**Line-following robot car kit: product brief**

**Who and why**
- For schools, ages 10 and up. Pupils build a small car, program it, and let it follow a black line on white paper.
- Teachers want the drive and the electronics in plain sight, so that a class can see how they work.

**Use**
- Line: black tape, 19 mm wide.
- Sensors work wide apart with the line between them, close together over the line itself, or away from the car on a cable.
- At least 0.4 m/s on a level table with fresh cells.
- Carries a card body of up to 30 g, tied on with wire or thread.
- Start, reset and sensor sensitivity are worked by bare fingers, with the car standing on the table.
- Crosses paper joints 1 mm high. Does not fall over backwards on a sudden reversal.

**Size and supply**
- At most 135 mm long, 100 mm wide and 70 mm high; at most 170 g with cells.
- 4.5 V from AAA alkaline cells (IEC LR03), changed without tools.
- The program keeps running when the motors start, down to 1.1 V per cell.
- Programs load through a standard USB-C cable.

**Handling**
- A hand leaning on the battery: 50 N. Pushing in a cell: 15 N.
- At a wheel: 25 N upward, 8 N inward.
- At any other point that rides on the floor: 20 N along or across. At a point that touches only when the car tips: 10 N upward.
- A wheel may be held still under power without harm (toy standard IEC 62115).
- Indoor use only.

**Building**
- Pupils use hand tools, with no soldering or glue.

**Volume and making**
- 10,000 kits a year.
- We have a toolroom, sheet-metal and press work, plastics and rubber moulding, turning, printing and circuit assembly, with outside suppliers for castings, wire goods, extrusions and catalogue parts.

The designer's answer:

**How much push does 150 g need?**

I budget 150 g with cells. If three quarters of that rests on two driven wheels, each tyre carries 0.15 × 9.81 × 0.75 / 2 = 0.55 N. With a floor friction of 0.7 and a 37 mm tyre, the tyre skids at 0.55 × 0.7 × 18.5 = 7 mN m. More wheel torque than that is useless, so this is a very light drive.

Small 130-size brushed motors suit it: 4 mN m per ampere, 6 ohms, a 2 mm shaft. To drive at 0.5 m/s a 37 mm wheel turns at about 260 rpm and the motor at about 4,800, a ratio of 18.5 to 1.

Gears are the obvious way. In a single stage, an 8-tooth pinion of module 0.5 needs a 148-tooth gear 74 mm across, which is taller than the whole car may be. Two stages fit, but they need more shafts and a guard for fingers, and a held wheel then stalls the motor at about 4.1 / 6 = 0.68 A.

Instead I let the bare shaft press on top of the tyre. The ratio is simply 37 to 2, a pupil sees it at a glance, and it slips when a wheel is held. Ground speed equals the shaft's surface speed. At 0.5 m/s the motor needs 500 rad/s × 0.004 + 0.22 A × 6 = 3.3 V, and fresh cells leave about 4.1 V on the motor rail, so 0.8 V remains for the bridge and the fuse.

At 0.22 A the motor makes 0.88 mN m. Its own idling takes 0.4 and the tyre's pressure about 0.17. The rest, times 18.5, gives 6 mN m at the wheel. Starting draws more current and reaches the 7 mN m at which the tyre skids.

**Keeping the shaft on the tyre**

The shaft must not slip before the tyre skids on the floor. I want about 1.45 N between them: at a friction of 0.8 that carries 0.8 × 1.45 × 18.5 = 21 mN m, three times the skid torque.

That force sinks the shaft only about 0.25 mm into silicone of 40 Shore A. The heights of board, motor, carrier and tyre can add up to an error of 0.56 mm. A fixed axle would therefore either lose contact or press several times too hard, so the wheel has to float.

Each axle rocks in a round inner eye and moves in an upright slot near the wheel, which lets the tyre rise or fall 0.85 mm. One phosphor bronze leaf, 0.4 mm thick, lifts both axles with 2.1 N each. Seen from the inner eye, the leaf pushes at 11 mm and the tyre sits at 22.8 mm, so the tyre gets 2.1 × 11 / 22.8 = 1.0 N. The car's weight adds the rest.

**The board carries everything**

A moulded tray under the circuit board would be the usual chassis. At 122 × 85 × 1.5 mm in ABS it adds 16 g, nearly all the spare mass, and hides the soldered side. FR4 1.6 mm thick is stiff enough to be the chassis itself: a hand's 50 N bends it by 50 × 18² × 50² / (3 × 20,000 × 23 × 68) = 0.4 mm between tyres and skid.

The motors lie across the tail, back to back, one flat on the board. An ABS clamp locates each by its bearing bosses. Its screws pass through the board into the wheel carrier below, so each one holds two pieces. The board narrows from 85 to 67 mm at the tail to let the wheels up beside it.

The carrier is one acetal moulding, because steel axles run well in acetal and one piece keeps both axles in line. The leaf screws to its underside.

The nose could ride on a ball caster. It carries only about 0.4 N, and at a friction of 0.2 a plain acetal skid drags with 0.08 N, against a drive of 2 × 6 / 18.5 = 0.65 N. The skid wins. At the back, two fins on the carrier hang 2 mm over the floor, 20.5 mm behind the axle, and catch the car at about 6 degrees when it rears. At the front, a nose stop beside each nose knob catches the corner that a finger presses down. It is a bought polyamide standoff, 25 mm long, screwed under the board.

Three AAA cells give the 4.5 V. Flat on the deck ahead of the motors, the holder would take 52 × 36 mm from the controls and move weight off the tyres. I stand it on three 17 mm posts, with its rear end over the motors. The third post stands between the motors; with only the front pair, the holder would rock when a cell is pushed in at its end.

**Seeing a 19 mm line**

Sensors soldered to the main board could not be moved, so each gets its own small board, plugged in from above. A red LED lights the floor and a phototransistor looks down a black sleeve 17 mm long. The sleeve reaches 11.8 mm past the lens and ends 25.3 mm over the floor, so with its 2.5 mm bore it sees a spot about 13 mm across, smaller than the tape.

In their normal places the phototransistors look through two windows, 66 mm apart. Swapped left for right, they look through two slots 9.2 mm apart, so that both see the line. A side socket on each board takes a cable, and the kit holds one for each sensor, 300 mm long. Supply, signal and ground keep the same order everywhere, so a straight cable works.

**Supply and leads**

When both motors start on cells at 1.1 V, the rail falls to about 3.3 × 3.9 / (3.9 + 1.1) = 2.6 V, where 3.9 ohms stands for both motors with their bridges and fuses. The controller would reset, so a step-up converter that runs down to 2 V feeds it and the sensors with 5 V. Its own draw lowers the rail by about 0.1 V more.

A held wheel slips at 0.43 A. A resettable fuse under each motor opens at 0.37 A or less once the can has warmed it to 55 °C.

Motors and holder come with leads and crimped plugs. The battery plug has a 2.5 mm pitch and the motor plugs 2 mm, so neither fits the other's socket. The two motor plugs are alike and can be swapped, so the board must name their sockets. No lead crosses a moving joint.

**Making 10,000 kits**

Carrier, clamps, skid and wheels are injection moulded, with a degree of draft on most walls. The wheel's tyre lugs are staggered between its two faces, so that a plain two-plate mould makes it. Tyres are pressed in silicone, the leaf is stamped, axles are cold-headed and sleeves are cut from stock. Motors, holder, cells, posts, nose stops, screws, connectors, sensor cables and controls are bought.

**Putting it together**

Our works solders the boards, presses the wheels on their axles in the carrier and fits the tyres. The pupil then:

1. screws the carrier under the board;
2. lays in the motors, clamps them and plugs them in;
3. adds the skid, the nose stops and the posts;
4. screws on the leaf;
5. fits and plugs in the holder, then adds sensors and cells.

The leaf comes after the motors on purpose. Until then the wheels hang low and the motors lie flat. Later, two screws take the pressure off again for a new tyre.

**Against the brief**

- Size: met, 122 × 88 × 61 mm, axle play included.
- Plain sight: the drive shows at each flank, but the controller and bridges lie mostly under the battery holder, 18 mm below it. Teachers must be asked whether that will do.
- Mass: 153 g by estimate, under 170 g; to be weighed. The 3 g over my budget are the nose stops and the skid's wide foot, and rest on the skid.
- Speed: met on fresh cells by calculation, 0.5 m/s. It falls as the cells run down.
- Line and sensor positions: wide apart and close together are met, away from the car is to be tested. Without a cable the side sockets would be useless, so the kit holds a straight three-core one for each sensor, which raises the kit's price. Over 300 mm out and back, a sensor's 20 mA loses only 0.02 × 0.6 × 0.14 = 0.002 V. Whether the signal stays steady beside running motors must be tried at that length before the cables are ordered. Sensitivity on real tape is to be tested.
- Card body: met, with 18 holes of 2 mm along the sides and nose. At the nose, 30 g raises the skid's drag only to 0.2 × 0.81 = 0.16 N, against 0.65 N of drive.
- Paper joints: to be tested. The fins clear them by 1 mm and the nose stops by 2.7, but from a standstill the skid has to climb one with 0.65 N of drive. With the card body's weight at the nose holes, 96 mm ahead of the axle where the skid is at 68, the skid carries up to 0.40 + 0.29 × 96 / 68 = 0.81 N, and a tip of 3 mm radius would need 0.81 × tan(48° + 11°) = 1.3 N. The skid's tip therefore has a radius of 15 mm, on a foot that is 2 × √(15² − 14²) = 11 mm wide there so that the joint meets the curve, which brings this down to 0.81 × tan(21° + 11°) = 0.5 N. A turned sample must climb a joint with the 30 g on the nose before the skid's mould is cut.
- Reversal: to be tested against the fins.
- Finger controls: met for the reset button, to be tested for the start button and the knobs. A button needs 1.6 N. The reset button lies 4 mm outside the line from tyre to skid and the weight 25.5 mm inside, so it tips the car only at 1.5 × 25.5 / 4 = 9.6 N, but a firm press of about 3.8 N on the start button does. A nose knob stands outside the triangle of tyres and skid, and pressing it with about 1.4 N tips that corner down. The nose stop there rides 3.7 mm clear of the floor, and catches the corner when the knob has sunk about 3 mm. The knob then lies 3.8 mm ahead of the line from skid to stop and the car's weight 50 mm behind it, so tipping the car further takes 1.5 × 50 / 3.8 = 20 N. The start button lies between tyre, skid and stop, and can't tip it further. Pupils' fingers must try this before the boards are ordered.
- Supply: met, 3 × 1.5 = 4.5 V. Cell change: met, with 16 mm finger gaps in the holder's sides. USB-C: the socket is there, but loading isn't shown; the circuit needs 5.1 kilohms from each CC pin to ground, and a trial. Running through a motor start: to be tested. I work out 2.5 V against 2 V, but spent cells may have more resistance than the 1.1 ohms in that sum. If so, the program must start the motors one after the other.
- 25 N up at a wheel: the axle overhangs 6.25 mm, and 25 × 6.25 / 0.785 = 200 MPa. Cold-drawn C10C yields at about 300, annealed near 200, so the drawing must ask for drawn wire. 8 N inward at the tread gives 8 × 18.5 / 0.785 = 189 MPa. Met for an axle of drawn wire; the wheel, the carrier and, through the tyre, the motor's shaft and clamp are to be tested.
- 50 N and 15 N on the holder, 20 N on the skid, 10 N on a fin or a nose stop: to be tested.
- Held wheel: to be tested, as a cold fuse opens late. If the can or the tread suffers first, a quicker fuse is needed.
- Hand tools: met, with a cross-head screwdriver, a 1.5 mm hexagon key, and small pliers to hold the post between the motors.

The friction drive is the main risk. Dust or grease on a tread lowers the 0.8 I count on, and the margin of three is there for that. It lasts down to 0.8 / 3 = 0.27, which a dusty tread must be shown to keep.

The model doesn't show the sensor cables, which lie loose in the box.

design.py (build123d, millimetres) builds the pieces and their assembly, and ends with product, the parts list, where each made piece names the folder of its shop programs. Its other words: bodies: what moves as one, the first standing still; joins: how the copies of a body hold; joints: a tree, each at 0 in the pose drawn; holds_by: the pair that keeps a setting, or hand, or load; flexible: thin and springy; couples: gears, screws, belts and cables; rolls: how it runs on the floor; cables: drawn only; order: each copy with the way it comes from, and how far; show: about six seconds of the product at work; along: threaded on before the wire is fixed; yearly: how many are made in a year; spec: the ratings, loads, sizes and flows of such a product; drives: what moves each axis. Part 1 of 2:

FILE: design.py
"""Line-following robot car. The circuit board is the chassis; each motor's bare shaft drives a tyre by friction
and a leaf spring under the axles holds the tyres against the shafts.

x is forward, y to the car's left; the origin lies on the floor under the middle of the wheel axis.
"""
import math
from collections import namedtuple

from build123d import *


UP = (Align.CENTER, Align.CENTER, Align.MIN)
DOWN = (Align.CENTER, Align.CENTER, Align.MAX)
RIGHT, LEFT = -1, 1
SIDES = (RIGHT, LEFT)
DRAFT = 1
SLOPE = math.tan(math.radians(DRAFT))
ROOT_R = 0.4  # inside corners of the mouldings

# Main board
BOARD_T = 1.6
BOARD_Z = 28.7  # underside over the floor
DECK_Z = BOARD_Z + BOARD_T
NOSE_X, TAIL_X, NOTCH_X = 99, -23, 18.3
BOARD_W, TAIL_W = 85, 67
NOSE_R, CORNER_R = 8, 1
RIM_HOLE_D, RIM_HOLE_PITCH, RIM_HOLE_EDGE = 2, 8, 2.75  # holes for the pupil's own bodywork
SIDE_HOLE_X, SIDE_HOLES = 48.5, 6
NOSE_HOLE_Y, NOSE_HOLES = 16.5, 3
NOSE_SLOT_X, NOSE_SLOT_Y, NOSE_SLOT_L, NOSE_SLOT_W = 90, 7.6, 11.2, 5  # with the sensor boards swapped, they look through these, 9.2 apart
WINDOW = [(70.5, 37), (93, 37), (93, 23.2)]  # the sensor looks through it
WINDOW_R = 1.2
SCREW_D, SCREW_CLEAR, SCREW_PILOT = 2.5, 2.8, 2
PEG_D, PEG_HOLE, PEG_H = 2, 2.2, 1.4

# Motor: 130 size
MOTOR_Y = 33  # front of the can from the middle
MOTOR_D, MOTOR_FLATS, MOTOR_L, MOTOR_CAP = 20.1, 15.1, 25, 5
MOTOR_BOSS_D, MOTOR_BOSS_H = 6.1, 1.6
MOTOR_TAB_X, MOTOR_TAB_L = 6.6, 3
SHAFT_D, SHAFT_L = 2, 9
SHAFT_Z = DECK_Z + MOTOR_FLATS / 2

# Wheel and tyre
TYRE_D, TYRE_W, TYRE_EDGE_R = 37, 4.4, 1  # silicone of 40 Shore A
TYRE_STRETCH = 0.7  # its bore is smaller than the rim by this; it is drawn unstretched, and grows to 37.5 on the rim
WHEEL_Y = 40.3  # middle of the tyre
AXLE_Z = TYRE_D / 2
RIM_D, RIM_WALL = 32.6, 1.2
LUG_D, LUG_T, LUG_ANGLE, LUGS = 34.4, 0.9, 36, 4
WHEEL_W = TYRE_W + 2 * LUG_T
WHEEL_TURN = -3
DISH, WEB_T = 1, 1.4
HUB_D, HUB_BORE, HUB_OUT = 4.6, 1.97, 3.5
HUB_IN_D, HUB_IN = 5.4, 6  # the inner hub grips 6.2 of the axle, with a hoop stress of 16 MPa in its PP
HUB_LEAD, HUB_STOP_T, HUB_VENT = 0.5, 0.7, 1  # the axle is pressed in as far as a shoulder, which sets the end play
RIM_DRAFT = 0.06
SPOKE_T, SPOKE_H = 0.9, 2  # ribs on the inner face

# Axle
AXLE_D, AXLE_L, AXLE_HEAD_D, AXLE_HEAD_H = 2, 25, 4, 1.2
AXLE_KNURL = 6.5  # length of the knurl; its crests, 2.1 across, are not drawn
AXLE_HEAD_R, AXLE_POINT = 0.4, 0.3
AXLE_PLAY, AXLE_END_PLAY, AXLE_LEAD = 0.25, 0.25, 0.25
AXLE_FLOAT = 0.5  # it rocks in the inner eye, and the outer one is a slot: the tyre can rise and fall 0.85, of which the tolerances take 0.56

# Motor clamp; its y counts inward from the front of the can
CLAMP_WALL, CLAMP_PLAY, CLAMP_SEAT_PLAY, CLAMP_EDGE_R, CLAMP_SHOULDER_R = 1, 0.15, 0.05, 0.5, 2
CLAMP_R = MOTOR_D / 2 + CLAMP_PLAY + CLAMP_WALL
CLAMP_H = MOTOR_FLATS + CLAMP_WALL
CLAMP_HOLE_D, CLAMP_HOLE_Y = 2.6, 7.2
CLAMP_LIP_Z, CLAMP_LIP_R = (7, 9.5), 1  # lower edge of the front wall, and of the rear one over the terminals
EAR_X, EAR_Y, EAR_D, EAR_H, EAR_BLEND = 15, 12.5, 7.2, 3, 1.5
EAR_SEAT_D, EAR_FLOOR = 5.2, 1.3
CLAMP_PEG_X = 11.4  # a peg under each ear
CLAMP_RIB_Y, CLAMP_RIB_L, CLAMP_RIB_W = 13.5, 4, 1.2  # a rib across the roof's underside stands on the can, well clear of the roof's hole
CLAMP_SQUEEZE = 0.2  # the rib keeps the feet this far off the board
CLAMP_Z = DECK_Z + CLAMP_SQUEEZE  # the screws draw the feet down, and the sprung roof holds the can with about 20 N; drawn unsprung

# Wheel carrier: one moulding under the board, with a wing for each wheel
PLATE_T, CARRIER_L, CARRIER_WAIST, WAIST_R = 1.6, 38, 21, 4
WING_Y = (15, TAIL_W / 2)
CARRIER_SCREW = (15.8, 28.6)
CARRIER_PEG_Y = 10
BOSS_D, BOSS_H = 5, 9
WEB_SPAN, OUTER_WEB_Y, EYE_D = 35, 32.3, 6
INNER_WEB_SPAN, INNER_WEB_Y, INNER_WEB_T, INNER_EYE_D = 18, 17.5, 1.8, 4.8
EYE_DROP = BOARD_Z - AXLE_Z
NOSE_D = 5.4
NOSE_Y = WHEEL_Y - HUB_IN - AXLE_END_PLAY
CARRIER_RIB_T = 1
HEEL_X, HEEL_CLEAR, HEEL_W, HEEL_T = -20.5, 2, 3, 2  # two fins ride clear of the floor, and catch the car at 6 degrees when it rears
POST_WAY_D = 5.8  # round the rear post's screw
AXLE_Y = INNER_WEB_Y - INNER_WEB_T / 2 - AXLE_END_PLAY
HUB_STOP = AXLE_Y + AXLE_L - WHEEL_Y

# Axle spring
# Each arm has a rate of 0.6 N/mm, is bent back 3.4 mm, lifts its axle with 2.1 N and bears 250 MPa. With the car's weight a tyre then
# presses on its shaft with 1.45 N and gives 0.25; an error of 0.56 in the heights changes that by 0.08 N. Lands and eyes are greased.
LEAF_T, LEAF_ANGLE, LEAF_FREE, LEAF_BEND_R = 0.4, 14, 8, 1.6
LEAF_PAD_L, LEAF_PAD_W, LEAF_SCREW_X, LEAF_CORNER_R = 20, 6.4, 6.6, 0.8
LEAF_W = (8, 5)  # of an arm, at its root and at its tip
LEAF_ROOT_Y, LEAF_LAND_Y, LEAF_TIP_Y = 4.5, 28.5, 31
LEAF_RISE = (LEAF_LAND_Y - LEAF_ROOT_Y) * math.tan(math.radians(LEAF_ANGLE))
LEAF_Z = AXLE_Z - AXLE_D / 2 - LEAF_RISE - LEAF_T  # underside of the pad
LEAF_BOSS_D, LEAF_BOSS_H = 5.6, BOARD_Z - LEAF_Z - LEAF_T
LEAF_SCREWS = [(way * LEAF_SCREW_X, 0) for way in (-1, 1)]

# Skid, under the nose
SKID_X, SKID_PEG_X, SKID_FOOT_X = 58.3, -10.4, 9.7
SKID_TOP_D, SKID_TIP_D, SKID_TIP_R, SKID_TAIL_D, SKID_RIB_T, SKID_RIB_H = 12, 11, 15, 6, 1.5, 20  # the tip's curve reaches 1 mm up, to climb paper joints

# Nose stops: standoffs under the board, clear of the floor, that catch the car when a finger presses a nose knob
STOP_X, STOP_Y, STOP_L = 69.5, 35.5, 25

# Battery holder, 3 x AAA, on three posts; the rear one stands between the motors
POST_X, POST_H, POST_AF, POST_THREAD = 18.2, 17, 5, 6  # a screw at each end
WASHER_D, WASHER_BORE, WASHER_T = 5.1, 2.6, 0.6  # DIN 127 B, under the lower screws
HOLDER_PAD_D, HOLDER_PAD_H = 8, 1  # under each screw, so that the countersink leaves a land of 1.2
HOLDER_Z = DECK_Z + POST_H + HOLDER_PAD_H
HOLDER_L, HOLDER_W, HOLDER_H, HOLDER_R = 52, 36.2, 12.4, 6
HOLDER_WALL, HOLDER_SIDE = 1.6, 1.2
HOLDER_MOUTH = 30  # between the lips that curl over the outer cells
HOLDER_GAP_L, HOLDER_GAP_Z = (16, 21), 6.3  # finger gap, below and above
HOLDER_LIP_L, HOLDER_LIP_R, HOLDER_SLIT_Z = 44.4, 1.5, 7.3
HOLDER_BAND, HOLDER_STEP = 1.2, 0.15  # the side walls stand back from the floor's edge and from the end walls
GUSSET_T, GUSSET_L, GUSSET_Z = 0.8, 4.5, 11.5  # parts each end's two contacts
HOLDER_RECESS_D, HOLDER_RECESS = 8.2, 0.6
SADDLE_PITCH, SADDLE_T, SADDLE_H = 28, 1, 4.2
CELL_D, CELL_L, CELL_PITCH = 10.3, 44.3, 11.5  # IEC LR03
CELL_Z = HOLDER_WALL + CELL_D / 2
CELLS = [(-CELL_PITCH, -1), (0, 1), (CELL_PITCH, -1)]  # y, and the way that its plus points
STRIP_T, STRIP_W, STRIP_PAD_D, TAG_L = 0.3, 2.4, 8, 5
EYELET_D, EYELET_BORE, EYELET_RIM_D, EYELET_FLANGE = 2.8, 1.9, 3.9, 0.4
EYELET_RIM_H, EYELET_SPLITS = 0.6, 6  # the rim splits as it is rolled over
CONTACT_X = HOLDER_L / 2 - HOLDER_WALL - STRIP_T
SPRING_WIRE, SPRING_D, SPRING_TIP_D, SPRING_TURNS = 0.6, 7.2, 5.6, 3.5
SPRING_L = 2 * CONTACT_X - EYELET_FLANGE - CELL_L + 0.3  # free it is 7 long and presses with 5 N; it is drawn fitted, 0.3 into the cell's end

# Connectors: JST XH (2.5 mm), its board-to-board mate JQ, and PH (2 mm)
Series = namedtuple("Series", "pitch end back front height wall pin mated hole")
XH = Series(pitch=2.5, end=2.45, back=3.4, front=2.35, height=7, wall=0.8, pin=0.64, mated=9.8, hole=1)
PH = Series(pitch=2, end=1.95, back=2.8, front=1.7, height=6, wall=0.5, pin=0.5, mated=8, hole=0.75)
SOCKET_FLOOR, PIN_TAIL, KEY_W = 1.6, 3.4, 1
CONTACT_GRIP = 0.04  # a plug's contacts are narrower than the pins by this
SIDE_SOCKET_MOUTH, SIDE_SOCKET_TAIL, SIDE_SOCKET_H = 7.6, 3.9, 6.1
MOTOR_SOCKET = (-13.3, 3.6)  # behind the motors, open from above
BATTERY_SOCKET = (-15.3, 11.5)  # beside them
MOTOR_FUSE = (8.8, 16.5)  # inside the clamp, under the can's round side
RECEPTACLE_GROOVE = (0.4, 0.3, 1.7)  # width, depth, and place ahead of the pins

# Sensor boards: sizes from the middle pin of their receptacle, y outward
SENSOR_X, SENSOR_Y, SENSOR_GAP = 85.3, 18.8, 12
SENSOR_BOARD_X, SENSOR_BOARD_Y, SENSOR_CUT = (-3.3, 13.3), (-7, 18.2), 3.5
SIDE_SOCKET_AT, LAMP_AT, EYE_AT = (7.7, 0.5), (4.7, 8), (4.7, 14.2)
OPTO_D, OPTO_H, OPTO_PITCH, OPTO_HOLE = 3, 5.2, 2.54, 0.9
TUBE_D, TUBE_BORE, TUBE_L = 4, 2.5, 17  # silicone sleeving, stretched over the lens

# Controls and sockets on the main board
CONTROL_Y = 28.3
TRIMMERS = [(73, -CONTROL_Y), (73, CONTROL_Y), (56, CONTROL_Y)]  # right sensor, left sensor, speed
TRIMMER_PINS = [(-2.5, -2.5), (2.5, 0), (-2.5, 2.5)]
TRIMMER_D, TRIMMER_TAIL, TRIMMER_Z, TRIMMER_T = 7.4, (4.4, 6.6), 3.3, 1
TRIMMER_RIVETS, TRIMMER_RIVET_D = [(-3.3, y) for y in (-2.3, 2.3)], 0.9
KNOB_D, KNOB_Z, KNOB_H, KNOB_SWING = 6.6, 5, 8.4, 105
KNOB_DIMPLE_D, KNOB_FLUTES, KNOB_FLUTE_D = 1, 16, 0.3
BUTTONS = [(40, CONTROL_Y), (28, CONTROL_Y)]  # start, reset
BUTTON_W, BUTTON_BODY_H, BUTTON_D, BUTTON_H, BUTTON_TRAVEL = 6, 3.5, 3.5, 7, 0.25
BUTTON_COVER_T, BUTTON_PEG_D, BUTTON_PEG_PITCH, BUTTON_HOLE = 0.3, 1, 4.4, 1.1
BUTTON_PINS = [(x, y) for x in (-3.25, 3.25) for y in (-2.25, 2.25)]
SWITCH_X = -19.5  # power switch, behind the motors
SWITCH_L, SWITCH_W, SWITCH_H, SWITCH_TRAVEL, SWITCH_LEVER = 8.6, 4.4, 4.5, 2, (2, 1.5, 4)
SWITCH_PINS, SWITCH_LEGS, SWITCH_PIN_HOLE, SWITCH_LEG_HOLE = (-2, 0, 2), (-4.1, 4.1), 0.9, 1.5
USB_AT = (27.8, -38.9)  # its mouth is flush with the board's edge, so that a plug goes fully home
USB_W, USB_H, USB_L, USB_MOUTH = 8.94, 3.26, 7.35, (8.34, 2.56)  # USB Type-C receptacle
USB_DENTS, USB_DENT = [(x, 2.7) for x in (-1.6, 1.6)], (1.7, 0.9, 0.15)  # they stake the tongue in
USB_LEGS = [(x, y) for x in (-4.32, 4.32) for y in (-1.05, 3.13)]
HEADER_PITCH, HEADER_HOLE, WIRE_HOLE = 2.54, 1, 0.8
ISP_AT, SERIAL_AT, I2C_AT = (24.8, -20.6), (26, 4.5), (26, -3)  # headers left for the pupil to fit
CAPACITOR_AT, CAPACITOR_D, CAPACITOR_H, CAPACITOR_PITCH, CAPACITOR_SLEEVE = (55.7, 14.7), 6.5, 8, 2.5, 0.3
CRYSTAL_AT, CRYSTAL_L, CRYSTAL_W, CRYSTAL_H, CRYSTAL_PITCH = (42.7, -29.8), 11.2, 4.7, 3.5, 4.88  # HC-49/S
CONTROLLER_AT, BRIDGES = (38.7, -15.7), [(29, 14.6), (40, 14.6)]
LEAD_D = 1.1

POSTS = [*((POST_X, side * CELL_PITCH) for side in SIDES), (0, 0)]
EARS = [(way * EAR_X, side * (MOTOR_Y - EAR_Y)) for side in SIDES for way in (-1, 1)]
CARRIER_SCREWS = [(way * CARRIER_SCREW[0], side * CARRIER_SCREW[1]) for side in SIDES for way in (-1, 1)]
STOPS = [(STOP_X, side * STOP_Y) for side in SIDES]
SCREW_HOLES = [*POSTS, *STOPS, *EARS, *CARRIER_SCREWS, (SKID_X, 0)]
CARRIER_PEGS = [(0, side * CARRIER_PEG_Y) for side in SIDES]
PEG_HOLES = [*CARRIER_PEGS, *((way * CLAMP_PEG_X, side * (MOTOR_Y - EAR_Y)) for side in SIDES for way in (-1, 1)), (SKID_X + SKID_PEG_X, 0)]
RIM_HOLES = [(SIDE_HOLE_X + k * RIM_HOLE_PITCH, side * (BOARD_W / 2 - RIM_HOLE_EDGE)) for side in SIDES for k in range(SIDE_HOLES)]
RIM_HOLES += [(NOSE_X - RIM_HOLE_EDGE, side * (NOSE_HOLE_Y + k * RIM_HOLE_PITCH)) for side in SIDES for k in range(NOSE_HOLES)]


def pin_row(ways, pitch):
    return [(k - (ways - 1) / 2) * pitch for k in range(ways)]


ISP_HOLES = [(ISP_AT[0] + u, ISP_AT[1] + v) for u in pin_row(3, HEADER_PITCH) for v in pin_row(2, HEADER_PITCH)]
SERIAL_HOLES, I2C_HOLES = ([(x + u, y) for u in pin_row(4, HEADER_PITCH)] for x, y in (SERIAL_AT, I2C_AT))


# ---------------------------------------------------------------- boards

def main_board_outline():
    """The routed shape, without drilled holes."""
    half = [(NOSE_X, BOARD_W / 2), (NOTCH_X, BOARD_W / 2), (NOTCH_X, TAIL_W / 2), (TAIL_X, TAIL_W / 2)]
    with BuildSketch() as outline:
        Polygon(*half, *[(x, -y) for x, y in reversed(half)], align=None)
        fillet([v for v in outline.vertices() if v.X < NOSE_X - 1], CORNER_R)
        fillet(outline.vertices().group_by(Axis.X)[-1], NOSE_R)
        with BuildSketch(mode=Mode.SUBTRACT) as windows:
            Polygon(*reversed(WINDOW), align=None)
            fillet(windows.vertices(), WINDOW_R)
            mirror(about=Plane.XZ)
        with Locations(*[(NOSE_SLOT_X, side * NOSE_SLOT_Y) for side in SIDES]):
            SlotOverall(NOSE_SLOT_L, NOSE_SLOT_W, rotation=90, mode=Mode.SUBTRACT)
    return outline.sketch


def make_main_board():
    holes = [
        (SCREW_CLEAR, SCREW_HOLES), (PEG_HOLE, PEG_HOLES), (RIM_HOLE_D, RIM_HOLES),
        (XH.hole, [(SENSOR_X, side * SENSOR_Y + y) for side in SIDES for y in pin_row(3, XH.pitch)]),
        (XH.hole, [(BATTERY_SOCKET[0], BATTERY_SOCKET[1] + y) for y in pin_row(2, XH.pitch)]),
        (PH.hole, [(MOTOR_SOCKET[0], side * MOTOR_SOCKET[1] + y) for side in SIDES for y in pin_row(2, PH.pitch)]),
        (HEADER_HOLE, [(x + u, y + v) for x, y in TRIMMERS for u, v in TRIMMER_PINS]),
        (BUTTON_HOLE, [(x + u, y + v) for x, y in BUTTONS for u, v in BUTTON_PINS]),
        (SWITCH_PIN_HOLE, [(SWITCH_X, y) for y in SWITCH_PINS]), (SWITCH_LEG_HOLE, [(SWITCH_X, y) for y in SWITCH_LEGS]),
        (WIRE_HOLE, [(CAPACITOR_AT[0] + x, CAPACITOR_AT[1]) for x in pin_row(2, CAPACITOR_PITCH)]),
        (WIRE_HOLE, [(CRYSTAL_AT[0], CRYSTAL_AT[1] + y) for y in pin_row(2, CRYSTAL_PITCH)]),
        (HEADER_HOLE, [*ISP_HOLES, *SERIAL_HOLES, *I2C_HOLES]),
    ]
    with BuildPart() as board:
        with BuildSketch():
            add(main_board_outline())
            for d, places in holes:
                with Locations(*places):
                    Circle(d / 2, mode=Mode.SUBTRACT)
            with Locations(*[(USB_AT[0] + u, USB_AT[1] + v) for u, v in USB_LEGS]):
                SlotOverall(1.2, 0.6, rotation=90, mode=Mode.SUBTRACT)
        extrude(amount=BOARD_T)
    return board.part


def sensor_board_outline(out):
    """Parts side up; out is the sign of y toward the car's flank."""
    (x0, x1), (y0, y1) = SENSOR_BOARD_X, SENSOR_BOARD_Y
    corners = [(x0, y0), (x1, y0), (x1, y1), (x0 + SENSOR_CUT, y1), (x0, y1 - SENSOR_CUT)]
    with BuildSketch() as outline:
        Polygon(*[(x, out * y) for x, y in corners[::out]], align=None)
        fillet(outline.vertices(), CORNER_R)
    return outline.sketch


def make_right_sensor_board():
    with BuildPart() as board:
        with BuildSketch():
            add(sensor_board_outline(1))
            with Locations(*[(0, y) for y in pin_row(3, XH.pitch)], *[(SIDE_SOCKET_AT[0] + x, SIDE_SOCKET_AT[1]) for x in pin_row(3, XH.pitch)]):
                Circle(XH.hole / 2, mode=Mode.SUBTRACT)
            with Locations(*[(x + u, y) for x, y in (LAMP_AT, EYE_AT) for u in pin_row(2, OPTO_PITCH)]):
                Circle(OPTO_HOLE / 2, mode=Mode.SUBTRACT)
        extrude(amount=BOARD_T)
    return board.part


def make_left_sensor_board():
    with BuildPart() as board:
        add(mirror(make_right_sensor_board(), about=Plane.XZ, mode=Mode.PRIVATE))
    return board.part


def make_sensor_tube():
    """Shades the phototransistor, so that it sees a spot of floor only."""
    with BuildPart() as tube:
        Cylinder(TUBE_D / 2, TUBE_L, align=UP)
        Hole(TUBE_BORE / 2)
    return tube.part


# ---------------------------------------------------------------- drive

def clamp_hood(inset):
    """The motor's section, grown by the clamp's wall less inset, on legs that splay by the draft."""
    radius, axis_z, top = CLAMP_R - inset, MOTOR_FLATS / 2, CLAMP_H - inset
    touch = Vector(radius, 0).rotate(Axis.Z, DRAFT) + Vector(0, axis_z)
    shoulder = Vector(math.sqrt(radius**2 - (top - axis_z) ** 2), top)
    end = CLAMP_PLAY + CLAMP_WALL - inset
    with BuildPart() as hood:
        with BuildSketch(Plane.XZ) as section:
            with BuildLine():
                Polyline((0, 0), (touch.X + touch.Y * SLOPE, 0), touch)
                RadiusArc(touch, shoulder, -radius)
                Polyline(shoulder, (0, top), (0, 0))
            make_face()
            fillet(section.vertices().sort_by_distance(shoulder)[0], CLAMP_SHOULDER_R - inset)
            mirror(about=Plane.YZ)
        extrude(amount=2 * MOTOR_L, both=True)
        with BuildSketch(Plane.YZ):
            lean = CLAMP_H * SLOPE
            Polygon((-end - lean, 0), (MOTOR_L + end + lean, 0), (MOTOR_L + end - lean, 2 * CLAMP_H), (-end + lean, 2 * CLAMP_H), align=None)
        extrude(amount=2 * CLAMP_R, both=True, mode=Mode.INTERSECT)
        fillet([e for k in (0, -1) for e in hood.faces().sort_by(Axis.Y)[k].edges() if e.center().Z > 1], ROOT_R if inset else CLAMP_EDGE_R)
    return hood.part


def make_motor_clamp():
    with BuildPart() as clamp:
        add(clamp_hood(0))
        with Locations((0, EAR_Y)):
            Box(2 * (EAR_X + EAR_D), 2 * MOTOR_L, EAR_H, align=UP)
        fillet(roots(clamp, EAR_H), ROOT_R)
        with BuildSketch() as ears:  # they blend into the side walls
            with Locations((0, EAR_Y)):
                SlotCenterToCenter(2 * EAR_X, EAR_D)
                Rectangle(2 * CLAMP_R, 2 * EAR_D)
            fillet([v for v in ears.vertices() if abs(v.X) < EAR_X - 1 and abs(v.Y - EAR_Y) < EAR_D - 1], EAR_BLEND)
        extrude(amount=EAR_H + 2 * ROOT_R, taper=DRAFT, mode=Mode.INTERSECT)
        add(clamp_hood(0))
        add(clamp_hood(CLAMP_WALL), mode=Mode.SUBTRACT)
        for y, lip in zip((0, MOTOR_L), CLAMP_LIP_Z):  # the end walls reach down to the bearing bosses and seat on them
            with BuildPart(mode=Mode.SUBTRACT):
                with BuildSketch(Plane.XZ.offset(-y)) as opening:
                    Trapezoid(2 * (CLAMP_R - CLAMP_WALL) - 2 * CLAMP_EDGE_R * (lip > MOTOR_FLATS / 2), lip, 90 - DRAFT, align=(Align.CENTER, Align.MIN))
                    fillet(opening.vertices().group_by(Axis.Y)[-1], CLAMP_LIP_R)
                    with Locations((0, MOTOR_FLATS / 2)):
                        Circle(MOTOR_BOSS_D / 2 + CLAMP_SEAT_PLAY)
                    Trapezoid(MOTOR_BOSS_D + 2 * CLAMP_SEAT_PLAY + MOTOR_FLATS * SLOPE, MOTOR_FLATS / 2, 90 - DRAFT, align=(Align.CENTER, Align.MIN))
                extrude(amount=2 * CLAMP_WALL, both=True)
        with Locations((0, CLAMP_HOLE_Y, CLAMP_H)):
            Hole(CLAMP_HOLE_D / 2)
        with Locations((-EAR_X, EAR_Y, EAR_H), (EAR_X, EAR_Y, EAR_H)):
            CounterBoreHole(SCREW_CLEAR / 2, EAR_SEAT_D / 2, EAR_H - EAR_FLOOR, depth=EAR_H)
        with BuildSketch(Plane.XY.offset(MOTOR_FLATS)):
            with Locations((0, CLAMP_RIB_Y)):
                Rectangle(CLAMP_RIB_L, CLAMP_RIB_W)
        extrude(amount=-CLAMP_SQUEEZE, taper=45)
        with Locations(*[Location((way * CLAMP_PEG_X, EAR_Y, 0), (180, 0, 0)) for way in (-1, 1)]):
            add(peg())
    return clamp.part


def carrier_web(span, y, thickness, eye):
    """A V that hangs from the plate and ends in the axle's eye."""
    reach = Vector(span / 2, EYE_DROP - PLATE_T)
    flank = math.degrees(math.atan2(reach.Y, reach.X) - math.acos(eye / 2 / reach.length))
    tip = Vector(0, -EYE_DROP) + Vector(eye / 2, 0).rotate(Axis.Z, flank)
    depth = EYE_DROP + eye
    with BuildPart() as web:
        with BuildSketch(Plane.XZ.offset(-y)):
            with BuildLine():
                Polyline(tip, (span / 2, -PLATE_T), (-span / 2, -PLATE_T), (-tip.X, tip.Y))
                ThreePointArc((-tip.X, tip.Y), (0, -EYE_DROP - eye / 2), tip)
            make_face()
        extrude(amount=thickness, both=True)
        with BuildSketch(Plane.YZ):
            with Locations((y, -depth / 2)):
                Trapezoid(thickness + 2 * EYE_DROP * SLOPE, depth, 90 - DRAFT, rotation=180)
        extrude(amount=span, both=True, mode=Mode.INTERSECT)
    return web.part


def carrier_heel():
    """A fin behind the rear clamp screw's boss."""
    y, front, depth = MOTOR_Y - EAR_Y, -EAR_X - SCREW_D / 2, BOARD_Z - HEEL_CLEAR
    back = HEEL_X - HEEL_W / 2
    with BuildPart() as heel:
        with BuildSketch(Plane.XZ.offset(-y)) as side:
            Polygon((back - depth * SLOPE, -PLATE_T), (back, -depth), (back + HEEL_W, -depth), (front - 0.3, 1 - BOSS_H), (front, -PLATE_T), align=None)
            fillet(side.vertices().group_by(Axis.Y)[0], HEEL_W / 2 - 0.1)
        extrude(amount=HEEL_T, both=True)
        with BuildSketch(Plane.YZ):
            with Locations((y, -BOARD_Z / 2)):
                Trapezoid(HEEL_T, BOARD_Z, 90 - DRAFT, rotation=180)
        extrude(amount=CARRIER_L, both=True, mode=Mode.INTERSECT)
    return heel.part


def screw_boss(d=BOSS_D, height=BOSS_H):
    """Hangs from a patch of plate under z = 0; its cored hole takes a 2.5 thread-forming screw."""
    with BuildPart() as boss:
        Cone(d / 2 - height * SLOPE, d / 2, height, align=DOWN)
        Cylinder(d / 2 + ROOT_R, PLATE_T, align=DOWN)
        fillet(roots(boss), ROOT_R)
    return boss.part


def pilot_hole():
    """Cored through a boss, with a lead-in and a little draft."""
    radius, mouth, taper = SCREW_PILOT / 2, SCREW_D / 2 + 0.1, 0.05
    with BuildPart() as hole:
        with BuildSketch(Plane.XZ):
            Polygon((0, 0), (0, -BOSS_H), (radius - taper, -BOSS_H), (radius + taper, radius + taper - mouth), (mouth, 0), align=None)
        revolve(axis=Axis.Z)
    return hole.part


def roots(builder, z=-PLATE_T):
    """The edges where walls, ribs and bosses meet a plate's face at z."""
    faces = builder.faces().filter_by(Plane.XY).filter_by_position(Axis.Z, z - 0.01, z + 0.01)
    return [edge for face in faces for wire in face.inner_wires() for edge in wire.edges()]


def peg():
    with BuildPart() as pin:
        Cylinder(PEG_D / 2, PEG_H, align=UP)
        chamfer(pin.edges().sort_by(Axis.Z)[-1], 0.3)
    return pin.part


def axle_way():
    """The left axle's: a round inner eye, with a lead-in where the axle enters, and an upright slot in the outer one."""
    radius, mouth = (AXLE_D + AXLE_PLAY) / 2, INNER_WEB_Y - INNER_WEB_T / 2
    with BuildPart() as way:
        with BuildSketch(Plane.XY.offset(-EYE_DROP)):
            Polygon((0, mouth - AXLE_LEAD), (radius + 2 * AXLE_LEAD, mouth - AXLE_LEAD), (radius, mouth + AXLE_LEAD), (radius, OUTER_WEB_Y), (0, OUTER_WEB_Y), align=None)
        revolve(axis=Axis((0, 0, -EYE_DROP), (0, 1, 0)))
        with BuildSketch(Plane.XZ.offset(-WHEEL_Y)):
            with Locations((0, -EYE_DROP)):
                SlotCenterToCenter(2 * AXLE_FLOAT, 2 * radius, rotation=90)
        extrude(amount=WHEEL_Y - OUTER_WEB_Y + PLATE_T)
    return way.part


def carrier_outline():
    inner, outer = WING_Y
    heel_y, heel_side = MOTOR_Y - EAR_Y, 1.5 * HEEL_T
    half = [(CARRIER_WAIST / 2, inner), (CARRIER_L / 2, inner), (CARRIER_L / 2, outer), (-CARRIER_L / 2, outer), (-CARRIER_L / 2, heel_y + heel_side),
            (TAIL_X, heel_y + heel_side), (TAIL_X, inner), (-CARRIER_WAIST / 2, inner)]
    with BuildSketch() as outline:
        Polygon(*half, *[(x, -y) for x, y in reversed(half)], align=None)
        fillet([v for v in outline.vertices() if abs(v.X) > CARRIER_WAIST / 2 + 1], CORNER_R)
        fillet([v for v in outline.vertices() if abs(v.X) < CARRIER_WAIST / 2 + 1], WAIST_R)
    return outline.sketch


def make_wheel_carrier():
    """z = 0 lies against the board's underside."""
    with BuildPart() as carrier:
        Box(2 * CARRIER_L, 2 * TAIL_W, PLATE_T, align=DOWN)
        with BuildPart() as wing:
            add(carrier_web(WEB_SPAN, OUTER_WEB_Y, PLATE_T, EYE_D))
            add(carrier_web(INNER_WEB_SPAN, INNER_WEB_Y, INNER_WEB_T, INNER_EYE_D))
            with BuildSketch(Plane.XY.offset(-PLATE_T)):  # a rib ties the two webs
                with Locations((0, (OUTER_WEB_Y + INNER_WEB_Y) / 2)):
                    Rectangle(CARRIER_RIB_T + 0.2, OUTER_WEB_Y - INNER_WEB_Y)
            extrude(amount=-EYE_DROP / 2, taper=DRAFT)
            with BuildSketch(Plane.XZ.offset(-OUTER_WEB_Y)):  # the nose that the wheel's hub runs against
                with Locations((0, -EYE_DROP)):
                    Circle(NOSE_D / 2)
            extrude(amount=OUTER_WEB_Y - NOSE_Y, taper=DRAFT)
            add(axle_way(), mode=Mode.SUBTRACT)
            add(carrier_heel())
            mirror(wing.part, about=Plane.XZ)
        fillet(roots(carrier), ROOT_R)
        with Locations(*EARS, *CARRIER_SCREWS):
            add(screw_boss())
        with Locations(*LEAF_SCREWS):
            add(screw_boss(LEAF_BOSS_D, LEAF_BOSS_H))
        extrude(carrier_outline(), amount=BOARD_Z, dir=(0, 0, -1), taper=DRAFT, mode=Mode.INTERSECT)
        with Locations(*CARRIER_PEGS):
            add(peg())
        Cylinder(POST_WAY_D / 2, PLATE_T, align=DOWN, mode=Mode.SUBTRACT)
        with Locations(*EARS, *CARRIER_SCREWS, *[Location((x, y, -LEAF_BOSS_H), (180, 0, 0)) for x, y in LEAF_SCREWS]):
            add(pilot_hole(), mode=Mode.SUBTRACT)
        with Locations(*LEAF_SCREWS):  # the long bosses are cored from above as well
            Cone(SCREW_D / 2, SCREW_CLEAR / 2, LEAF_BOSS_H - BOSS_H, align=DOWN, mode=Mode.SUBTRACT)
    return carrier.part


def leaf_outline():
    """Seen from above: a pad for the two screws, and two tapered arms."""
    root, tip = (w / 2 for w in LEAF_W)
    quarter = [(LEAF_PAD_L / 2, LEAF_PAD_W / 2), (root, LEAF_PAD_W / 2), (tip, LEAF_TIP_Y)]
    half = [*quarter, *[(-x, y) for x, y in reversed(quarter)]]
    return [*half, *[(-x, -y) for x, y in half]]


def make_axle_spring():
    """As it sits, with the pad's underside on z = 0; its arms bow a little under load, and are drawn straight"""
    shift = LEAF_T * math.tan(math.radians(LEAF_ANGLE / 2))
    with BuildPart() as leaf:
        with BuildSketch(Plane.YZ) as side:
            under = [(LEAF_ROOT_Y + shift, 0), (LEAF_LAND_Y + shift, LEAF_RISE)]
            over = [(LEAF_LAND_Y, LEAF_RISE + LEAF_T), (LEAF_ROOT_Y, LEAF_T)]
            Polygon((0, 0), *under, (LEAF_TIP_Y, LEAF_RISE), (LEAF_TIP_Y, LEAF_RISE + LEAF_T), *over, (0, LEAF_T), align=None)
            for corners, radius in (((under[0], over[0]), LEAF_BEND_R + LEAF_T), ((under[1], over[1]), LEAF_BEND_R)):
                fillet([side.vertices().sort_by_distance(corner)[0] for corner in corners], radius)
            mirror(about=Plane.YZ)
        extrude(amount=LEAF_PAD_L, both=True)
        with BuildSketch() as plan:
            Polygon(*leaf_outline(), align=None)
            fillet(plan.vertices().filter_by_position(Axis.Y, -LEAF_ROOT_Y, LEAF_ROOT_Y), LEAF_CORNER_R)
            with Locations(*LEAF_SCREWS):
                Circle(SCREW_CLEAR / 2, mode=Mode.SUBTRACT)
        extrude(amount=LEAF_RISE + LEAF_T, mode=Mode.INTERSECT)
    return leaf.part


def lug_sectors(outer):
    """Where the lugs of one face stand; those of the other stand between them, so that two plates mould the wheel."""
    with BuildSketch() as sectors:
        with PolarLocations(0, LUGS, start_angle=180 / LUGS if outer else 0):
            reach = LUG_D * math.tan(math.radians(LUG_ANGLE / 2))
            Polygon((0, 0), (LUG_D, -reach), (LUG_D, reach), align=None)
    return sectors.sketch


def make_wheel():
    """The outer face looks along +z; z = 0 is the middle of the tyre."""
    face, rim, hub, bore = WHEEL_W / 2, RIM_D / 2, HUB_D / 2, HUB_BORE / 2
    web_out, web_in = face - DISH, face - DISH - WEB_T
    inside = rim - RIM_WALL
    with BuildPart() as wheel:
        with BuildSketch(Plane.XZ) as section:
            Polygon((bore + 0.05, HUB_OUT), (bore, HUB_STOP + HUB_STOP_T), (HUB_VENT / 2, HUB_STOP + HUB_STOP_T), (HUB_VENT / 2, HUB_STOP), (bore, HUB_STOP),
                    (bore, HUB_LEAD - HUB_IN), (bore + 0.3, -HUB_IN), (HUB_IN_D / 2, -HUB_IN),
                    (HUB_IN_D / 2 + (web_in + HUB_IN) * SLOPE, web_in), (inside - (web_in + face) * SLOPE, web_in), (inside, -face), (rim, -face),
                    (rim, -TYRE_W / 2), (rim - RIM_DRAFT, face), (inside + 0.3, face), (inside - 0.3, web_out), (hub + 0.1, web_out), (hub, HUB_OUT), align=None)
            fillet(section.vertices().filter_by_position(Axis.Y, web_in - 0.1, web_out + 0.1).filter_by_position(Axis.X, hub, rim), ROOT_R)
        revolve(axis=Axis.Z)
        with BuildPart():  # behind the outer lugs the rim's draft runs the other way
            with Locations((0, 0, -face)):
                Cone(rim - 0.01, rim + RIM_DRAFT, TYRE_W + LUG_T, align=UP)
            Cylinder(rim - 0.5, WHEEL_W, mode=Mode.SUBTRACT)
            extrude(lug_sectors(True), face, both=True, mode=Mode.INTERSECT)
        for outer, z in ((True, TYRE_W / 2), (False, -face)):
            with BuildSketch(Plane.XY.offset(z)):
                Circle(LUG_D / 2)
                Circle(rim - 0.5, mode=Mode.SUBTRACT)
                add(lug_sectors(outer), mode=Mode.INTERSECT)
            extrude(amount=LUG_T)
        with BuildSketch(Plane.XY.offset(web_in)):
            with PolarLocations((inside + hub) / 2, LUGS):
                Rectangle(inside - hub + 1, SPOKE_T + 2 * SPOKE_H * SLOPE)
        extrude(amount=-SPOKE_H, taper=DRAFT)
        fillet(wheel.edges().filter_by(GeomType.LINE).filter_by_position(Axis.Z, web_in - 0.01, web_in + 0.01), SPOKE_T / 4)
    return wheel.part


def make_tyre():
    bore = RIM_D - TYRE_STRETCH
    with BuildPart() as tyre:
        with BuildSketch(Plane.XZ) as section:
            with Locations(((TYRE_D + bore) / 4, 0)):
                Rectangle((TYRE_D - bore) / 2, TYRE_W)
            fillet(section.vertices().group_by(Axis.X)[-1], TYRE_EDGE_R)
        revolve(axis=Axis.Z)
    return tyre.part


def make_axle():
    """The head stands on z = 0; the tip is knurled, and is pressed into the wheel."""
    with BuildPart() as axle:
        Cylinder(AXLE_HEAD_D / 2, AXLE_HEAD_H, align=UP)
        fillet(axle.edges().sort_by(Axis.Z)[-1], AXLE_HEAD_R)
        Cylinder(AXLE_D / 2, AXLE_L, align=DOWN)
        chamfer(axle.edges().sort_by(Axis.Z)[0], AXLE_POINT)
    return axle.part


def skid_foot(inset):
    """A slightly tapered column that ends in a shallow dome on the floor."""
    top, edge, tip, centre = SKID_TOP_D / 2 - inset, SKID_TIP_D / 2 - inset, SKID_TIP_R - inset, SKID_TIP_R - BOARD_Z
    with BuildPart() as foot:
        with BuildSketch(Plane.XZ):
            with BuildLine():
                touch = (SKID_FOOT_X + edge, centre - math.sqrt(tip**2 - edge**2))
                Polyline((SKID_FOOT_X, centre - tip), (SKID_FOOT_X, 0), (SKID_FOOT_X + top, 0), touch)
                RadiusArc(touch, (SKID_FOOT_X, centre - tip), tip)
            make_face()
        revolve(axis=Axis((SKID_FOOT_X, 0, 0), (0, 0, 1)))
    return foot.part


def make_skid():
    """z = 0 lies against the board's underside; the origin is its screw."""
    with BuildPart() as skid:
        with BuildSketch():
            with BuildLine():
                big, small = SKID_TOP_D / 2 + 1, SKID_TAIL_D / 2
                flank = 90 + math.degrees(math.asin((big - small) / (SKID_FOOT_X - SKID_PEG_X)))
                nose, tail = ([Vector(x, 0) + Vector(r, 0).rotate(Axis.Z, way * flank) for way in (-1, 1)] for x, r in ((SKID_FOOT_X, big), (SKID_PEG_X, small)))
                ThreePointArc(nose[0], (SKID_FOOT_X + big, 0), nose[1])
                Line(nose[1], tail[1])
                ThreePointArc(tail[1], (SKID_PEG_X - small, 0), tail[0])
                Line(tail[0], nose[0])
            make_face()
        extrude(amount=-PLATE_T, taper=DRAFT)
        add(skid_foot(0))
        with BuildPart():  # a gusset ties the boss to the foot
            with BuildSketch(Plane.XY.offset(-PLATE_T)):
                Rectangle(SKID_FOOT_X, SKID_RIB_T, align=(Align.MIN, Align.CENTER))
            extrude(amount=PLATE_T - SKID_RIB_H, taper=DRAFT)
            with BuildSketch(Plane.XZ):
                Polygon((0, 0), (0, 1 - BOSS_H), (SCREW_PILOT, 1 - BOSS_H), (SKID_FOOT_X, -SKID_RIB_H), (SKID_FOOT_X, 0), align=None)
            extrude(amount=SKID_RIB_T, both=True, mode=Mode.INTERSECT)
        fillet(roots(skid), ROOT_R)
        add(screw_boss())
        add(skid_foot(PLATE_T), mode=Mode.SUBTRACT)
        with Locations((SKID_PEG_X, 0)):
            add(peg())
        add(pilot_hole(), mode=Mode.SUBTRACT)
    return skid.part


def make_motor():
    """The front of the can lies on z = 0."""
    with BuildPart() as motor:
        for shrink, top, length in ((0, 0, MOTOR_L - MOTOR_CAP), (1, MOTOR_CAP - MOTOR_L, MOTOR_CAP)):  # can, end cap
            with BuildSketch(Plane.XY.offset(top)):
                Circle((MOTOR_D - shrink) / 2)
                Rectangle(MOTOR_D, MOTOR_FLATS - shrink, mode=Mode.INTERSECT)
            extrude(amount=-length)
        fillet(motor.faces().sort_by(Axis.Z)[-1].edges(), 0.9)
        Cylinder(MOTOR_BOSS_D / 2, MOTOR_BOSS_H, align=UP)
        with Locations((0, 0, MOTOR_BOSS_H)):
            CounterBoreHole(SHAFT_D / 2 + 0.02, MOTOR_BOSS_D / 2 - 0.6, 0.4, depth=4.2)
        with Locations((0, 0, -MOTOR_L)):
            Cylinder(MOTOR_BOSS_D / 2, MOTOR_TAB_L / 2, align=DOWN)  # rear bearing
            with GridLocations(2 * MOTOR_TAB_X, 0, 2, 1):
                Box(0.4, 2, MOTOR_TAB_L, align=DOWN)  # terminals
    return motor.part


def make_motor_shaft():
    with BuildPart() as shaft:
        with Locations((0, 0, SHAFT_L)):
            Cylinder(SHAFT_D / 2, SHAFT_L + 2.5, align=DOWN)
        chamfer(shaft.edges().sort_by(Axis.Z)[-1], 0.2)
    return shaft.part


# ---------------------------------------------------------------- battery

def make_holder_tray():
    room_l = HOLDER_L - 2 * HOLDER_WALL
    with BuildPart() as tray:
        with BuildSketch(Plane.YZ) as section:
            Rectangle(HOLDER_W, HOLDER_H, align=(Align.CENTER, Align.MIN))
            fillet(section.vertices().group_by(Axis.Y)[-1], HOLDER_R)
            chamfer(section.vertices().group_by(Axis.Y)[0], 0.5)
        extrude(amount=HOLDER_L / 2, both=True)
        fillet([e for k in (0, -1) for e in tray.faces().sort_by(Axis.X)[k].edges()], 0.4)
        with BuildSketch(Plane.YZ) as room:
            with Locations((0, HOLDER_WALL)):
                Rectangle(HOLDER_W - 2 * HOLDER_SIDE, CELL_D + 0.2, align=(Align.CENTER, Align.MIN))
                fillet(room.vertices().group_by(Axis.Y)[-1], CELL_D / 2 + 0.2)
                Rectangle(HOLDER_MOUTH, HOLDER_H, align=(Align.CENTER, Align.MIN))
        extrude(amount=room_l / 2, both=True, mode=Mode.SUBTRACT)
        with BuildSketch(*[Plane.YZ.offset(x) for x in pin_row(2, SADDLE_PITCH)]):  # two saddles bed the cells
            with Locations((0, HOLDER_WALL)):
                Rectangle(HOLDER_W - HOLDER_SIDE, SADDLE_H, align=(Align.CENTER, Align.MIN))
            with Locations(*[(y, CELL_Z) for y, _ in CELLS]):
                Circle(CELL_D / 2 + 0.02, mode=Mode.SUBTRACT)
        extrude(amount=SADDLE_T / 2, both=True)
        with BuildSketch(Plane.XZ) as gaps:  # finger gap, and the slits that let the lips spring
            low, high = HOLDER_GAP_L
            lip_z = HOLDER_H - HOLDER_R + math.sqrt(HOLDER_R**2 - (HOLDER_R - (HOLDER_W - HOLDER_MOUTH) / 2) ** 2)
            half = [(low / 2, HOLDER_GAP_Z), (high / 2, lip_z), (HOLDER_LIP_L / 2, lip_z), (HOLDER_LIP_L / 2, HOLDER_SLIT_Z), (room_l / 2, HOLDER_SLIT_Z), (room_l / 2, HOLDER_H + 1)]
            Polygon(*half, *[(-x, z) for x, z in reversed(half)], align=None)
            fillet([v for v in gaps.vertices() if v.Y < HOLDER_SLIT_Z - 0.1 or abs(v.Y - lip_z) < 0.1], HOLDER_LIP_R)
        extrude(amount=HOLDER_W, both=True, mode=Mode.SUBTRACT)
        with Locations(*[(0, side * HOLDER_W / 2, HOLDER_BAND) for side in SIDES]):
            Box(room_l - 1, 2 * HOLDER_STEP, HOLDER_H, align=UP, mode=Mode.SUBTRACT)
        with BuildSketch(*[Plane(origin=(0, -way * CELL_PITCH / 2, 0), x_dir=(way, 0, 0), z_dir=(0, -way, 0)) for way in (-1, 1)]):
            x = room_l / 2
            Polygon((x, HOLDER_WALL), (x, GUSSET_Z), (x - GUSSET_L, GUSSET_Z - GUSSET_L), (x - GUSSET_L, HOLDER_WALL), align=None)
        extrude(amount=GUSSET_T / 2, both=True)
        with Locations(*[Location((way * HOLDER_L / 2, y, CELL_Z), (0, way * 90, 0)) for y, _ in CELLS for way in (-1, 1)]):
            CounterBoreHole(EYELET_D / 2, HOLDER_RECESS_D / 2, HOLDER_RECESS, depth=HOLDER_WALL + 0.1)
        floors = [e for e in tray.edges().filter_by(GeomType.CIRCLE) if abs(e.radius - HOLDER_RECESS_D / 2) < 0.01 and abs(e.center().X) < HOLDER_L / 2 - 0.1]
        fillet(floors, HOLDER_RECESS - 0.1)
        with Locations(*[(x - POST_X, y) for x, y in POSTS]):
            Cylinder(HOLDER_PAD_D / 2, HOLDER_PAD_H, align=DOWN)
            with Locations((0, 0, HOLDER_WALL)):
                CounterSinkHole(SCREW_CLEAR / 2, 2.8, depth=HOLDER_WALL + HOLDER_PAD_H, counter_sink_angle=90)
        with Locations(*[(way * (CONTACT_X + STRIP_T / 2), -way * CELL_PITCH) for way in (-1, 1)]):  # slots for the two tags
            Box(STRIP_T, STRIP_W, HOLDER_WALL, align=UP, mode=Mode.SUBTRACT)
    return tray.part


def make_holder_strip():
    """One end's two separate contacts: a link between two cells, and a tag that passes through the floor"""
    with BuildPart() as strip:
        with BuildSketch(Plane.YZ.offset(CONTACT_X)):
            with Locations((CELL_PITCH / 2, CELL_Z)):
                Rectangle(CELL_PITCH, STRIP_W)
            with Locations((-CELL_PITCH, 0)):
                Rectangle(STRIP_W, CELL_Z, align=(Align.CENTER, Align.MIN))
            with Locations(*[(y, CELL_Z) for y, _ in CELLS]):
                Circle(STRIP_PAD_D / 2)
                Circle(EYELET_D / 2, mode=Mode.SUBTRACT)
        extrude(amount=STRIP_T)
        with Locations((CONTACT_X + STRIP_T - TAG_L / 2, -CELL_PITCH)):
            Box(TAG_L, STRIP_W, STRIP_T, align=DOWN)
    return strip.part


def make_holder_eyelet():
    """Rivets a contact to the end wall; z = 0 is the face of the contact."""
    grip = STRIP_T + HOLDER_WALL - HOLDER_RECESS
    with BuildPart() as eyelet:
        with BuildSketch(Plane.XZ) as section:
            Polygon((0, -EYELET_FLANGE), (EYELET_RIM_D / 2, -EYELET_FLANGE), (EYELET_RIM_D / 2, 0), (EYELET_D / 2, 0), (EYELET_D / 2, grip),
                    (EYELET_RIM_D / 2, grip), (EYELET_RIM_D / 2, grip + EYELET_RIM_H), (EYELET_BORE / 2, grip + EYELET_RIM_H), (EYELET_BORE / 2, 0), (0, 0), align=None)
            fillet(section.vertices().group_by(Axis.Y)[-1], 0.4)
        revolve(axis=Axis.Z)
        with BuildSketch(Plane.XY.offset(grip + EYELET_RIM_H / 2)):
            with PolarLocations(EYELET_RIM_D / 2, EYELET_SPLITS):
                Rectangle(EYELET_RIM_D - EYELET_D, 0.25)
        extrude(amount=EYELET_RIM_H, mode=Mode.SUBTRACT)
    return eyelet.part


def make_holder_spring():
    height = SPRING_L - SPRING_WIRE
    coil = Helix(height / SPRING_TURNS, height, SPRING_D / 2, center=(0, 0, SPRING_WIRE / 2), cone_angle=-math.degrees(math.atan((SPRING_D - SPRING_TIP_D) / 2 / height)))
    with BuildPart() as spring:
        with BuildSketch(Plane(coil @ 0, z_dir=coil % 0)):
            Circle(SPRING_WIRE / 2)
        sweep(path=coil, is_frenet=True)
    return spring.part


def make_cell():
    with BuildPart() as cell:
        Cylinder(CELL_D / 2, CELL_L - 1.2, align=UP)
        fillet(cell.edges().filter_by(GeomType.CIRCLE), 0.5)
        Cylinder(1.85, CELL_L, align=UP)
    return cell.part


def make_post(length=POST_H):
    with BuildPart() as post:
        Cylinder(0.59 * POST_AF, length, align=UP)
        chamfer(post.edges().filter_by(GeomType.CIRCLE), 0.4)
        with BuildSketch():
            RegularPolygon(POST_AF / 2, 6, major_radius=False)
        extrude(amount=length, mode=Mode.INTERSECT)
        with Locations((0, 0, 0), (0, 0, length - POST_THREAD)):
            Cylinder(SCREW_D / 2, POST_THREAD, align=UP, mode=Mode.SUBTRACT)
    return post.part


def make_nose_stop():
    return make_post(STOP_L)


# ---------------------------------------------------------------- screws

def pan_screw(head_d, head_h, length, point):
    with BuildPart() as screw:
        Cylinder(head_d / 2, head_h, align=UP)
        fillet(screw.edges().sort_by(Axis.Z)[-1], 1.1)
        Cylinder(SCREW_D / 2, length, align=DOWN)
        chamfer(screw.edges().sort_by(Axis.Z)[0], min(point, 1), point, reference=screw.faces().sort_by(Axis.Z)[0])
        for plane in (Plane.XZ, Plane.YZ):  # cross recess
            with BuildSketch(plane):
                Polygon((-0.4, head_h - 1.4), (0.4, head_h - 1.4), (1.45, head_h), (-1.45, head_h), align=None)
            extrude(amount=0.3, both=True, mode=Mode.SUBTRACT)
    return screw.part


def make_tapping_screw():
    return pan_screw(4.8, 2.07, 10, 2)


def make_post_screw():
    return pan_screw(5, 2.1, 6, 0.3)


def make_spring_washer():
    """Pressed flat."""
    with BuildPart() as washer:
        Cylinder(WASHER_D / 2, WASHER_T, align=UP)
        Hole(WASHER_BORE / 2)
        Box(WASHER_D, 0.2, WASHER_T, align=(Align.MIN, Align.CENTER, Align.MIN), mode=Mode.SUBTRACT)
    return washer.part


def make_holder_screw():
    with BuildPart() as screw:
        Cone(SCREW_D / 2, 2.8, 1.55, align=DOWN)
        Cylinder(SCREW_D / 2, 8, align=DOWN)
        with BuildSketch():
            RegularPolygon(0.75, 6, major_radius=False)
        extrude(amount=-1.1, mode=Mode.SUBTRACT)
    return screw.part


# ---------------------------------------------------------------- connectors; each stands on its board at z = 0, its pins along x

def shroud(series, ways, inset=0):
    with BuildSketch() as outline:
        with Locations((0, (series.front - series.back) / 2)):
            Rectangle((ways - 1) * series.pitch + 2 * (series.end - inset), series.front + series.back - 2 * inset)
    return outline.sketch


def keys(series, ways):
    """The slots in a socket's front wall, and the ribs of its plug."""
    with BuildSketch() as outline:
        with Locations(*[(x, series.front - series.wall / 2) for x in pin_row(2, (ways - 1) * series.pitch)]):
            Rectangle(KEY_W, series.wall)
    return outline.sketch


def socket(series, ways):
    with BuildPart() as body:
        extrude(shroud(series, ways), series.height)
        with BuildSketch(Plane.XY.offset(SOCKET_FLOOR)):
            add([shroud(series, ways, series.wall), keys(series, ways)])
        extrude(amount=series.height, mode=Mode.SUBTRACT)
        with Locations(*[(x, 0, -PIN_TAIL) for x in pin_row(ways, series.pitch)]):
            Box(series.pin, series.pin, PIN_TAIL + series.height - 1, align=UP)
    return body.part


def plug(series, ways, top):
    """As it sits in its socket, up to the height top."""
    with BuildPart() as body:
        with BuildSketch(Plane.XY.offset(SOCKET_FLOOR)):
            add([shroud(series, ways, series.wall), keys(series, ways)])
        extrude(amount=series.height - SOCKET_FLOOR)
        with BuildSketch(Plane.XY.offset(series.height)):
            add(shroud(series, ways, 0.05))
        extrude(amount=top - series.height)
        with Locations(*[(x, 0) for x in pin_row(ways, series.pitch)]):
            Box(series.pin, series.pin - CONTACT_GRIP, series.height, align=UP, mode=Mode.SUBTRACT)
    return body.part


def make_sensor_header():
    return socket(XH, 3)


def make_battery_socket():
    return socket(XH, 2)


def make_motor_socket():
    return socket(PH, 2)


def make_battery_plug():
    return plug(XH, 2, XH.mated)


def make_motor_plug():
    return plug(PH, 2, PH.mated)


def make_receptacle():
    """Placed as the header that it plugs into; the sensor board lies on its top."""
    with BuildPart() as body:
        add(plug(XH, 3, SENSOR_GAP))
        with Locations(*[(x, 0, XH.height) for x in pin_row(3, XH.pitch)]):
            Box(XH.pin, XH.pin - CONTACT_GRIP, SENSOR_GAP, align=UP, mode=Mode.SUBTRACT)
        width, depth, ahead = RECEPTACLE_GROOVE
        with Locations(*[(way * (XH.pitch + XH.end), ahead, XH.height) for way in (-1, 1)]):
            Box(2 * depth, width, (SENSOR_GAP - XH.height) / 2, align=UP, mode=Mode.SUBTRACT)
    return body.part


def make_receptacle_pins():
    with BuildPart() as pins:
        with Locations(*[(x, 0, XH.height - 1) for x in pin_row(3, XH.pitch)]):
            Box(XH.pin, XH.pin, SENSOR_GAP + PIN_TAIL - XH.height + 1, align=UP)
    return pins.part

def make_side_socket():
    """Takes a cable when the sensor is used away from the board; the mouth looks along -y."""
    length, back = 2 * (XH.pitch + XH.end), -0.6
    with BuildPart() as body:
        with BuildSketch(Plane.YZ):
            Polygon((-SIDE_SOCKET_MOUTH, 0), (SIDE_SOCKET_TAIL, 0), (SIDE_SOCKET_TAIL, 2), (back, SIDE_SOCKET_H), (-SIDE_SOCKET_MOUTH, SIDE_SOCKET_H), align=None)
        extrude(amount=length / 2, both=True)
        with Locations((0, back, 0)):  # open between the two cheeks
            Box(length - 2 * XH.wall, 2 * SIDE_SOCKET_TAIL, SIDE_SOCKET_H, align=(Align.CENTER, Align.MIN, Align.MIN), mode=Mode.SUBTRACT)
        with Locations((0, back - SOCKET_FLOOR, SIDE_SOCKET_H / 2)):
            Box(length - 2 * XH.wall, SIDE_SOCKET_MOUTH, SIDE_SOCKET_H - 2 * XH.wall, align=(Align.CENTER, Align.MAX, Align.CENTER), mode=Mode.SUBTRACT)
        with Locations(*[(x, -SIDE_SOCKET_MOUTH, SIDE_SOCKET_H) for x in pin_row(2, 2 * XH.pitch + KEY_W)]):
            Box(KEY_W, 8, 2 * XH.wall, mode=Mode.SUBTRACT)
        with Locations(*[(x, back, XH.back + XH.pin / 2) for x in pin_row(3, XH.pitch)]):
            Box(XH.pin - CONTACT_GRIP, 2 * SOCKET_FLOOR, XH.pin, mode=Mode.SUBTRACT)
    return body.part


def make_side_socket_pins():
    with BuildPart() as pins:
        with Locations(*[(x, XH.pin / 2, XH.back + XH.pin) for x in pin_row(3, XH.pitch)]):
            Box(XH.pin, XH.pin, XH.back + XH.pin + PIN_TAIL, align=(Align.CENTER, Align.MAX, Align.MAX))
            Box(XH.pin, SIDE_SOCKET_MOUTH - 0.5, XH.pin, align=(Align.CENTER, Align.MAX, Align.MAX))
    return pins.part


def make_usb_shell():
    """The mouth looks along -y."""
    with BuildPart() as shell:
        with BuildSketch(Plane.XZ):
            with Locations((0, USB_H / 2)):
                RectangleRounded(USB_W, USB_H, 1.4)
                RectangleRounded(*USB_MOUTH, 1.1, mode=Mode.SUBTRACT)
        extrude(amount=USB_L / 2, both=True)
        with Locations(*[(x, y, USB_H / 2) for x, y in USB_LEGS]):
            Box(0.3, 0.8, USB_H / 2 + 1, align=DOWN)
        with Locations(*[(x, y, USB_H) for x, y in USB_DENTS]):
            Box(*USB_DENT, align=DOWN, mode=Mode.SUBTRACT)
    return shell.part


def make_usb_tongue():
    with BuildPart() as tongue:
        with BuildSketch(Plane.XZ.offset(-USB_L / 2)):
            with Locations((0, USB_H / 2)):
                RectangleRounded(*USB_MOUTH, 1.1)
        extrude(amount=1.15)
        with Locations((0, 0.3, USB_H / 2)):
            Box(6.69, USB_L - 1.6, 0.7)
    return tongue.part


# ---------------------------------------------------------------- sensors and controls

def opto(flange):
    with BuildPart() as lens:
        with BuildSketch(Plane.XZ) as section:
            Rectangle(OPTO_D / 2, OPTO_H, align=Align.MIN)
            fillet(section.vertices().group_by(Axis.X)[-1].sort_by(Axis.Y)[-1], OPTO_D / 2 - 0.1)
        revolve(axis=Axis.Z)
        if flange:
            Cylinder(flange / 2, 1, align=UP)
        with PolarLocations(0, 2):
            add(make_opto_leg(), mode=Mode.SUBTRACT)
    return lens.part


def make_lamp():
    return opto(3.8)


def make_phototransistor():
    return opto(None)


def make_opto_leg():
    """One half of the lead frame; its post is cast into the lens."""
    x, tail = OPTO_PITCH / 2, -BOARD_T - 1.2
    with BuildPart() as leg:
        with BuildSketch(Plane.XZ):
            Polygon((x - 0.25, tail), (x + 0.2, tail), (x + 0.2, -0.1), (x, 0.4), (x - 0.2, 2.6), (0.2, 2.6), (0.2, 1.4), (x - 0.45, 0.8), (x - 0.25, -0.1), align=None)
        extrude(amount=0.25, both=True)
    return leg.part


def make_trimmer_plate():
    with BuildPart() as plate:
        with BuildSketch(Plane.XY.offset(TRIMMER_Z)) as outline:
            Rectangle(*TRIMMER_TAIL, align=(Align.MAX, Align.CENTER))
            fillet(outline.vertices().group_by(Axis.X)[0], 0.8)
            Circle(TRIMMER_D / 2)
            Circle(1.05, mode=Mode.SUBTRACT)
            with Locations(*TRIMMER_RIVETS):
                Circle(TRIMMER_RIVET_D / 2, mode=Mode.SUBTRACT)
        extrude(amount=TRIMMER_T)
    return plate.part
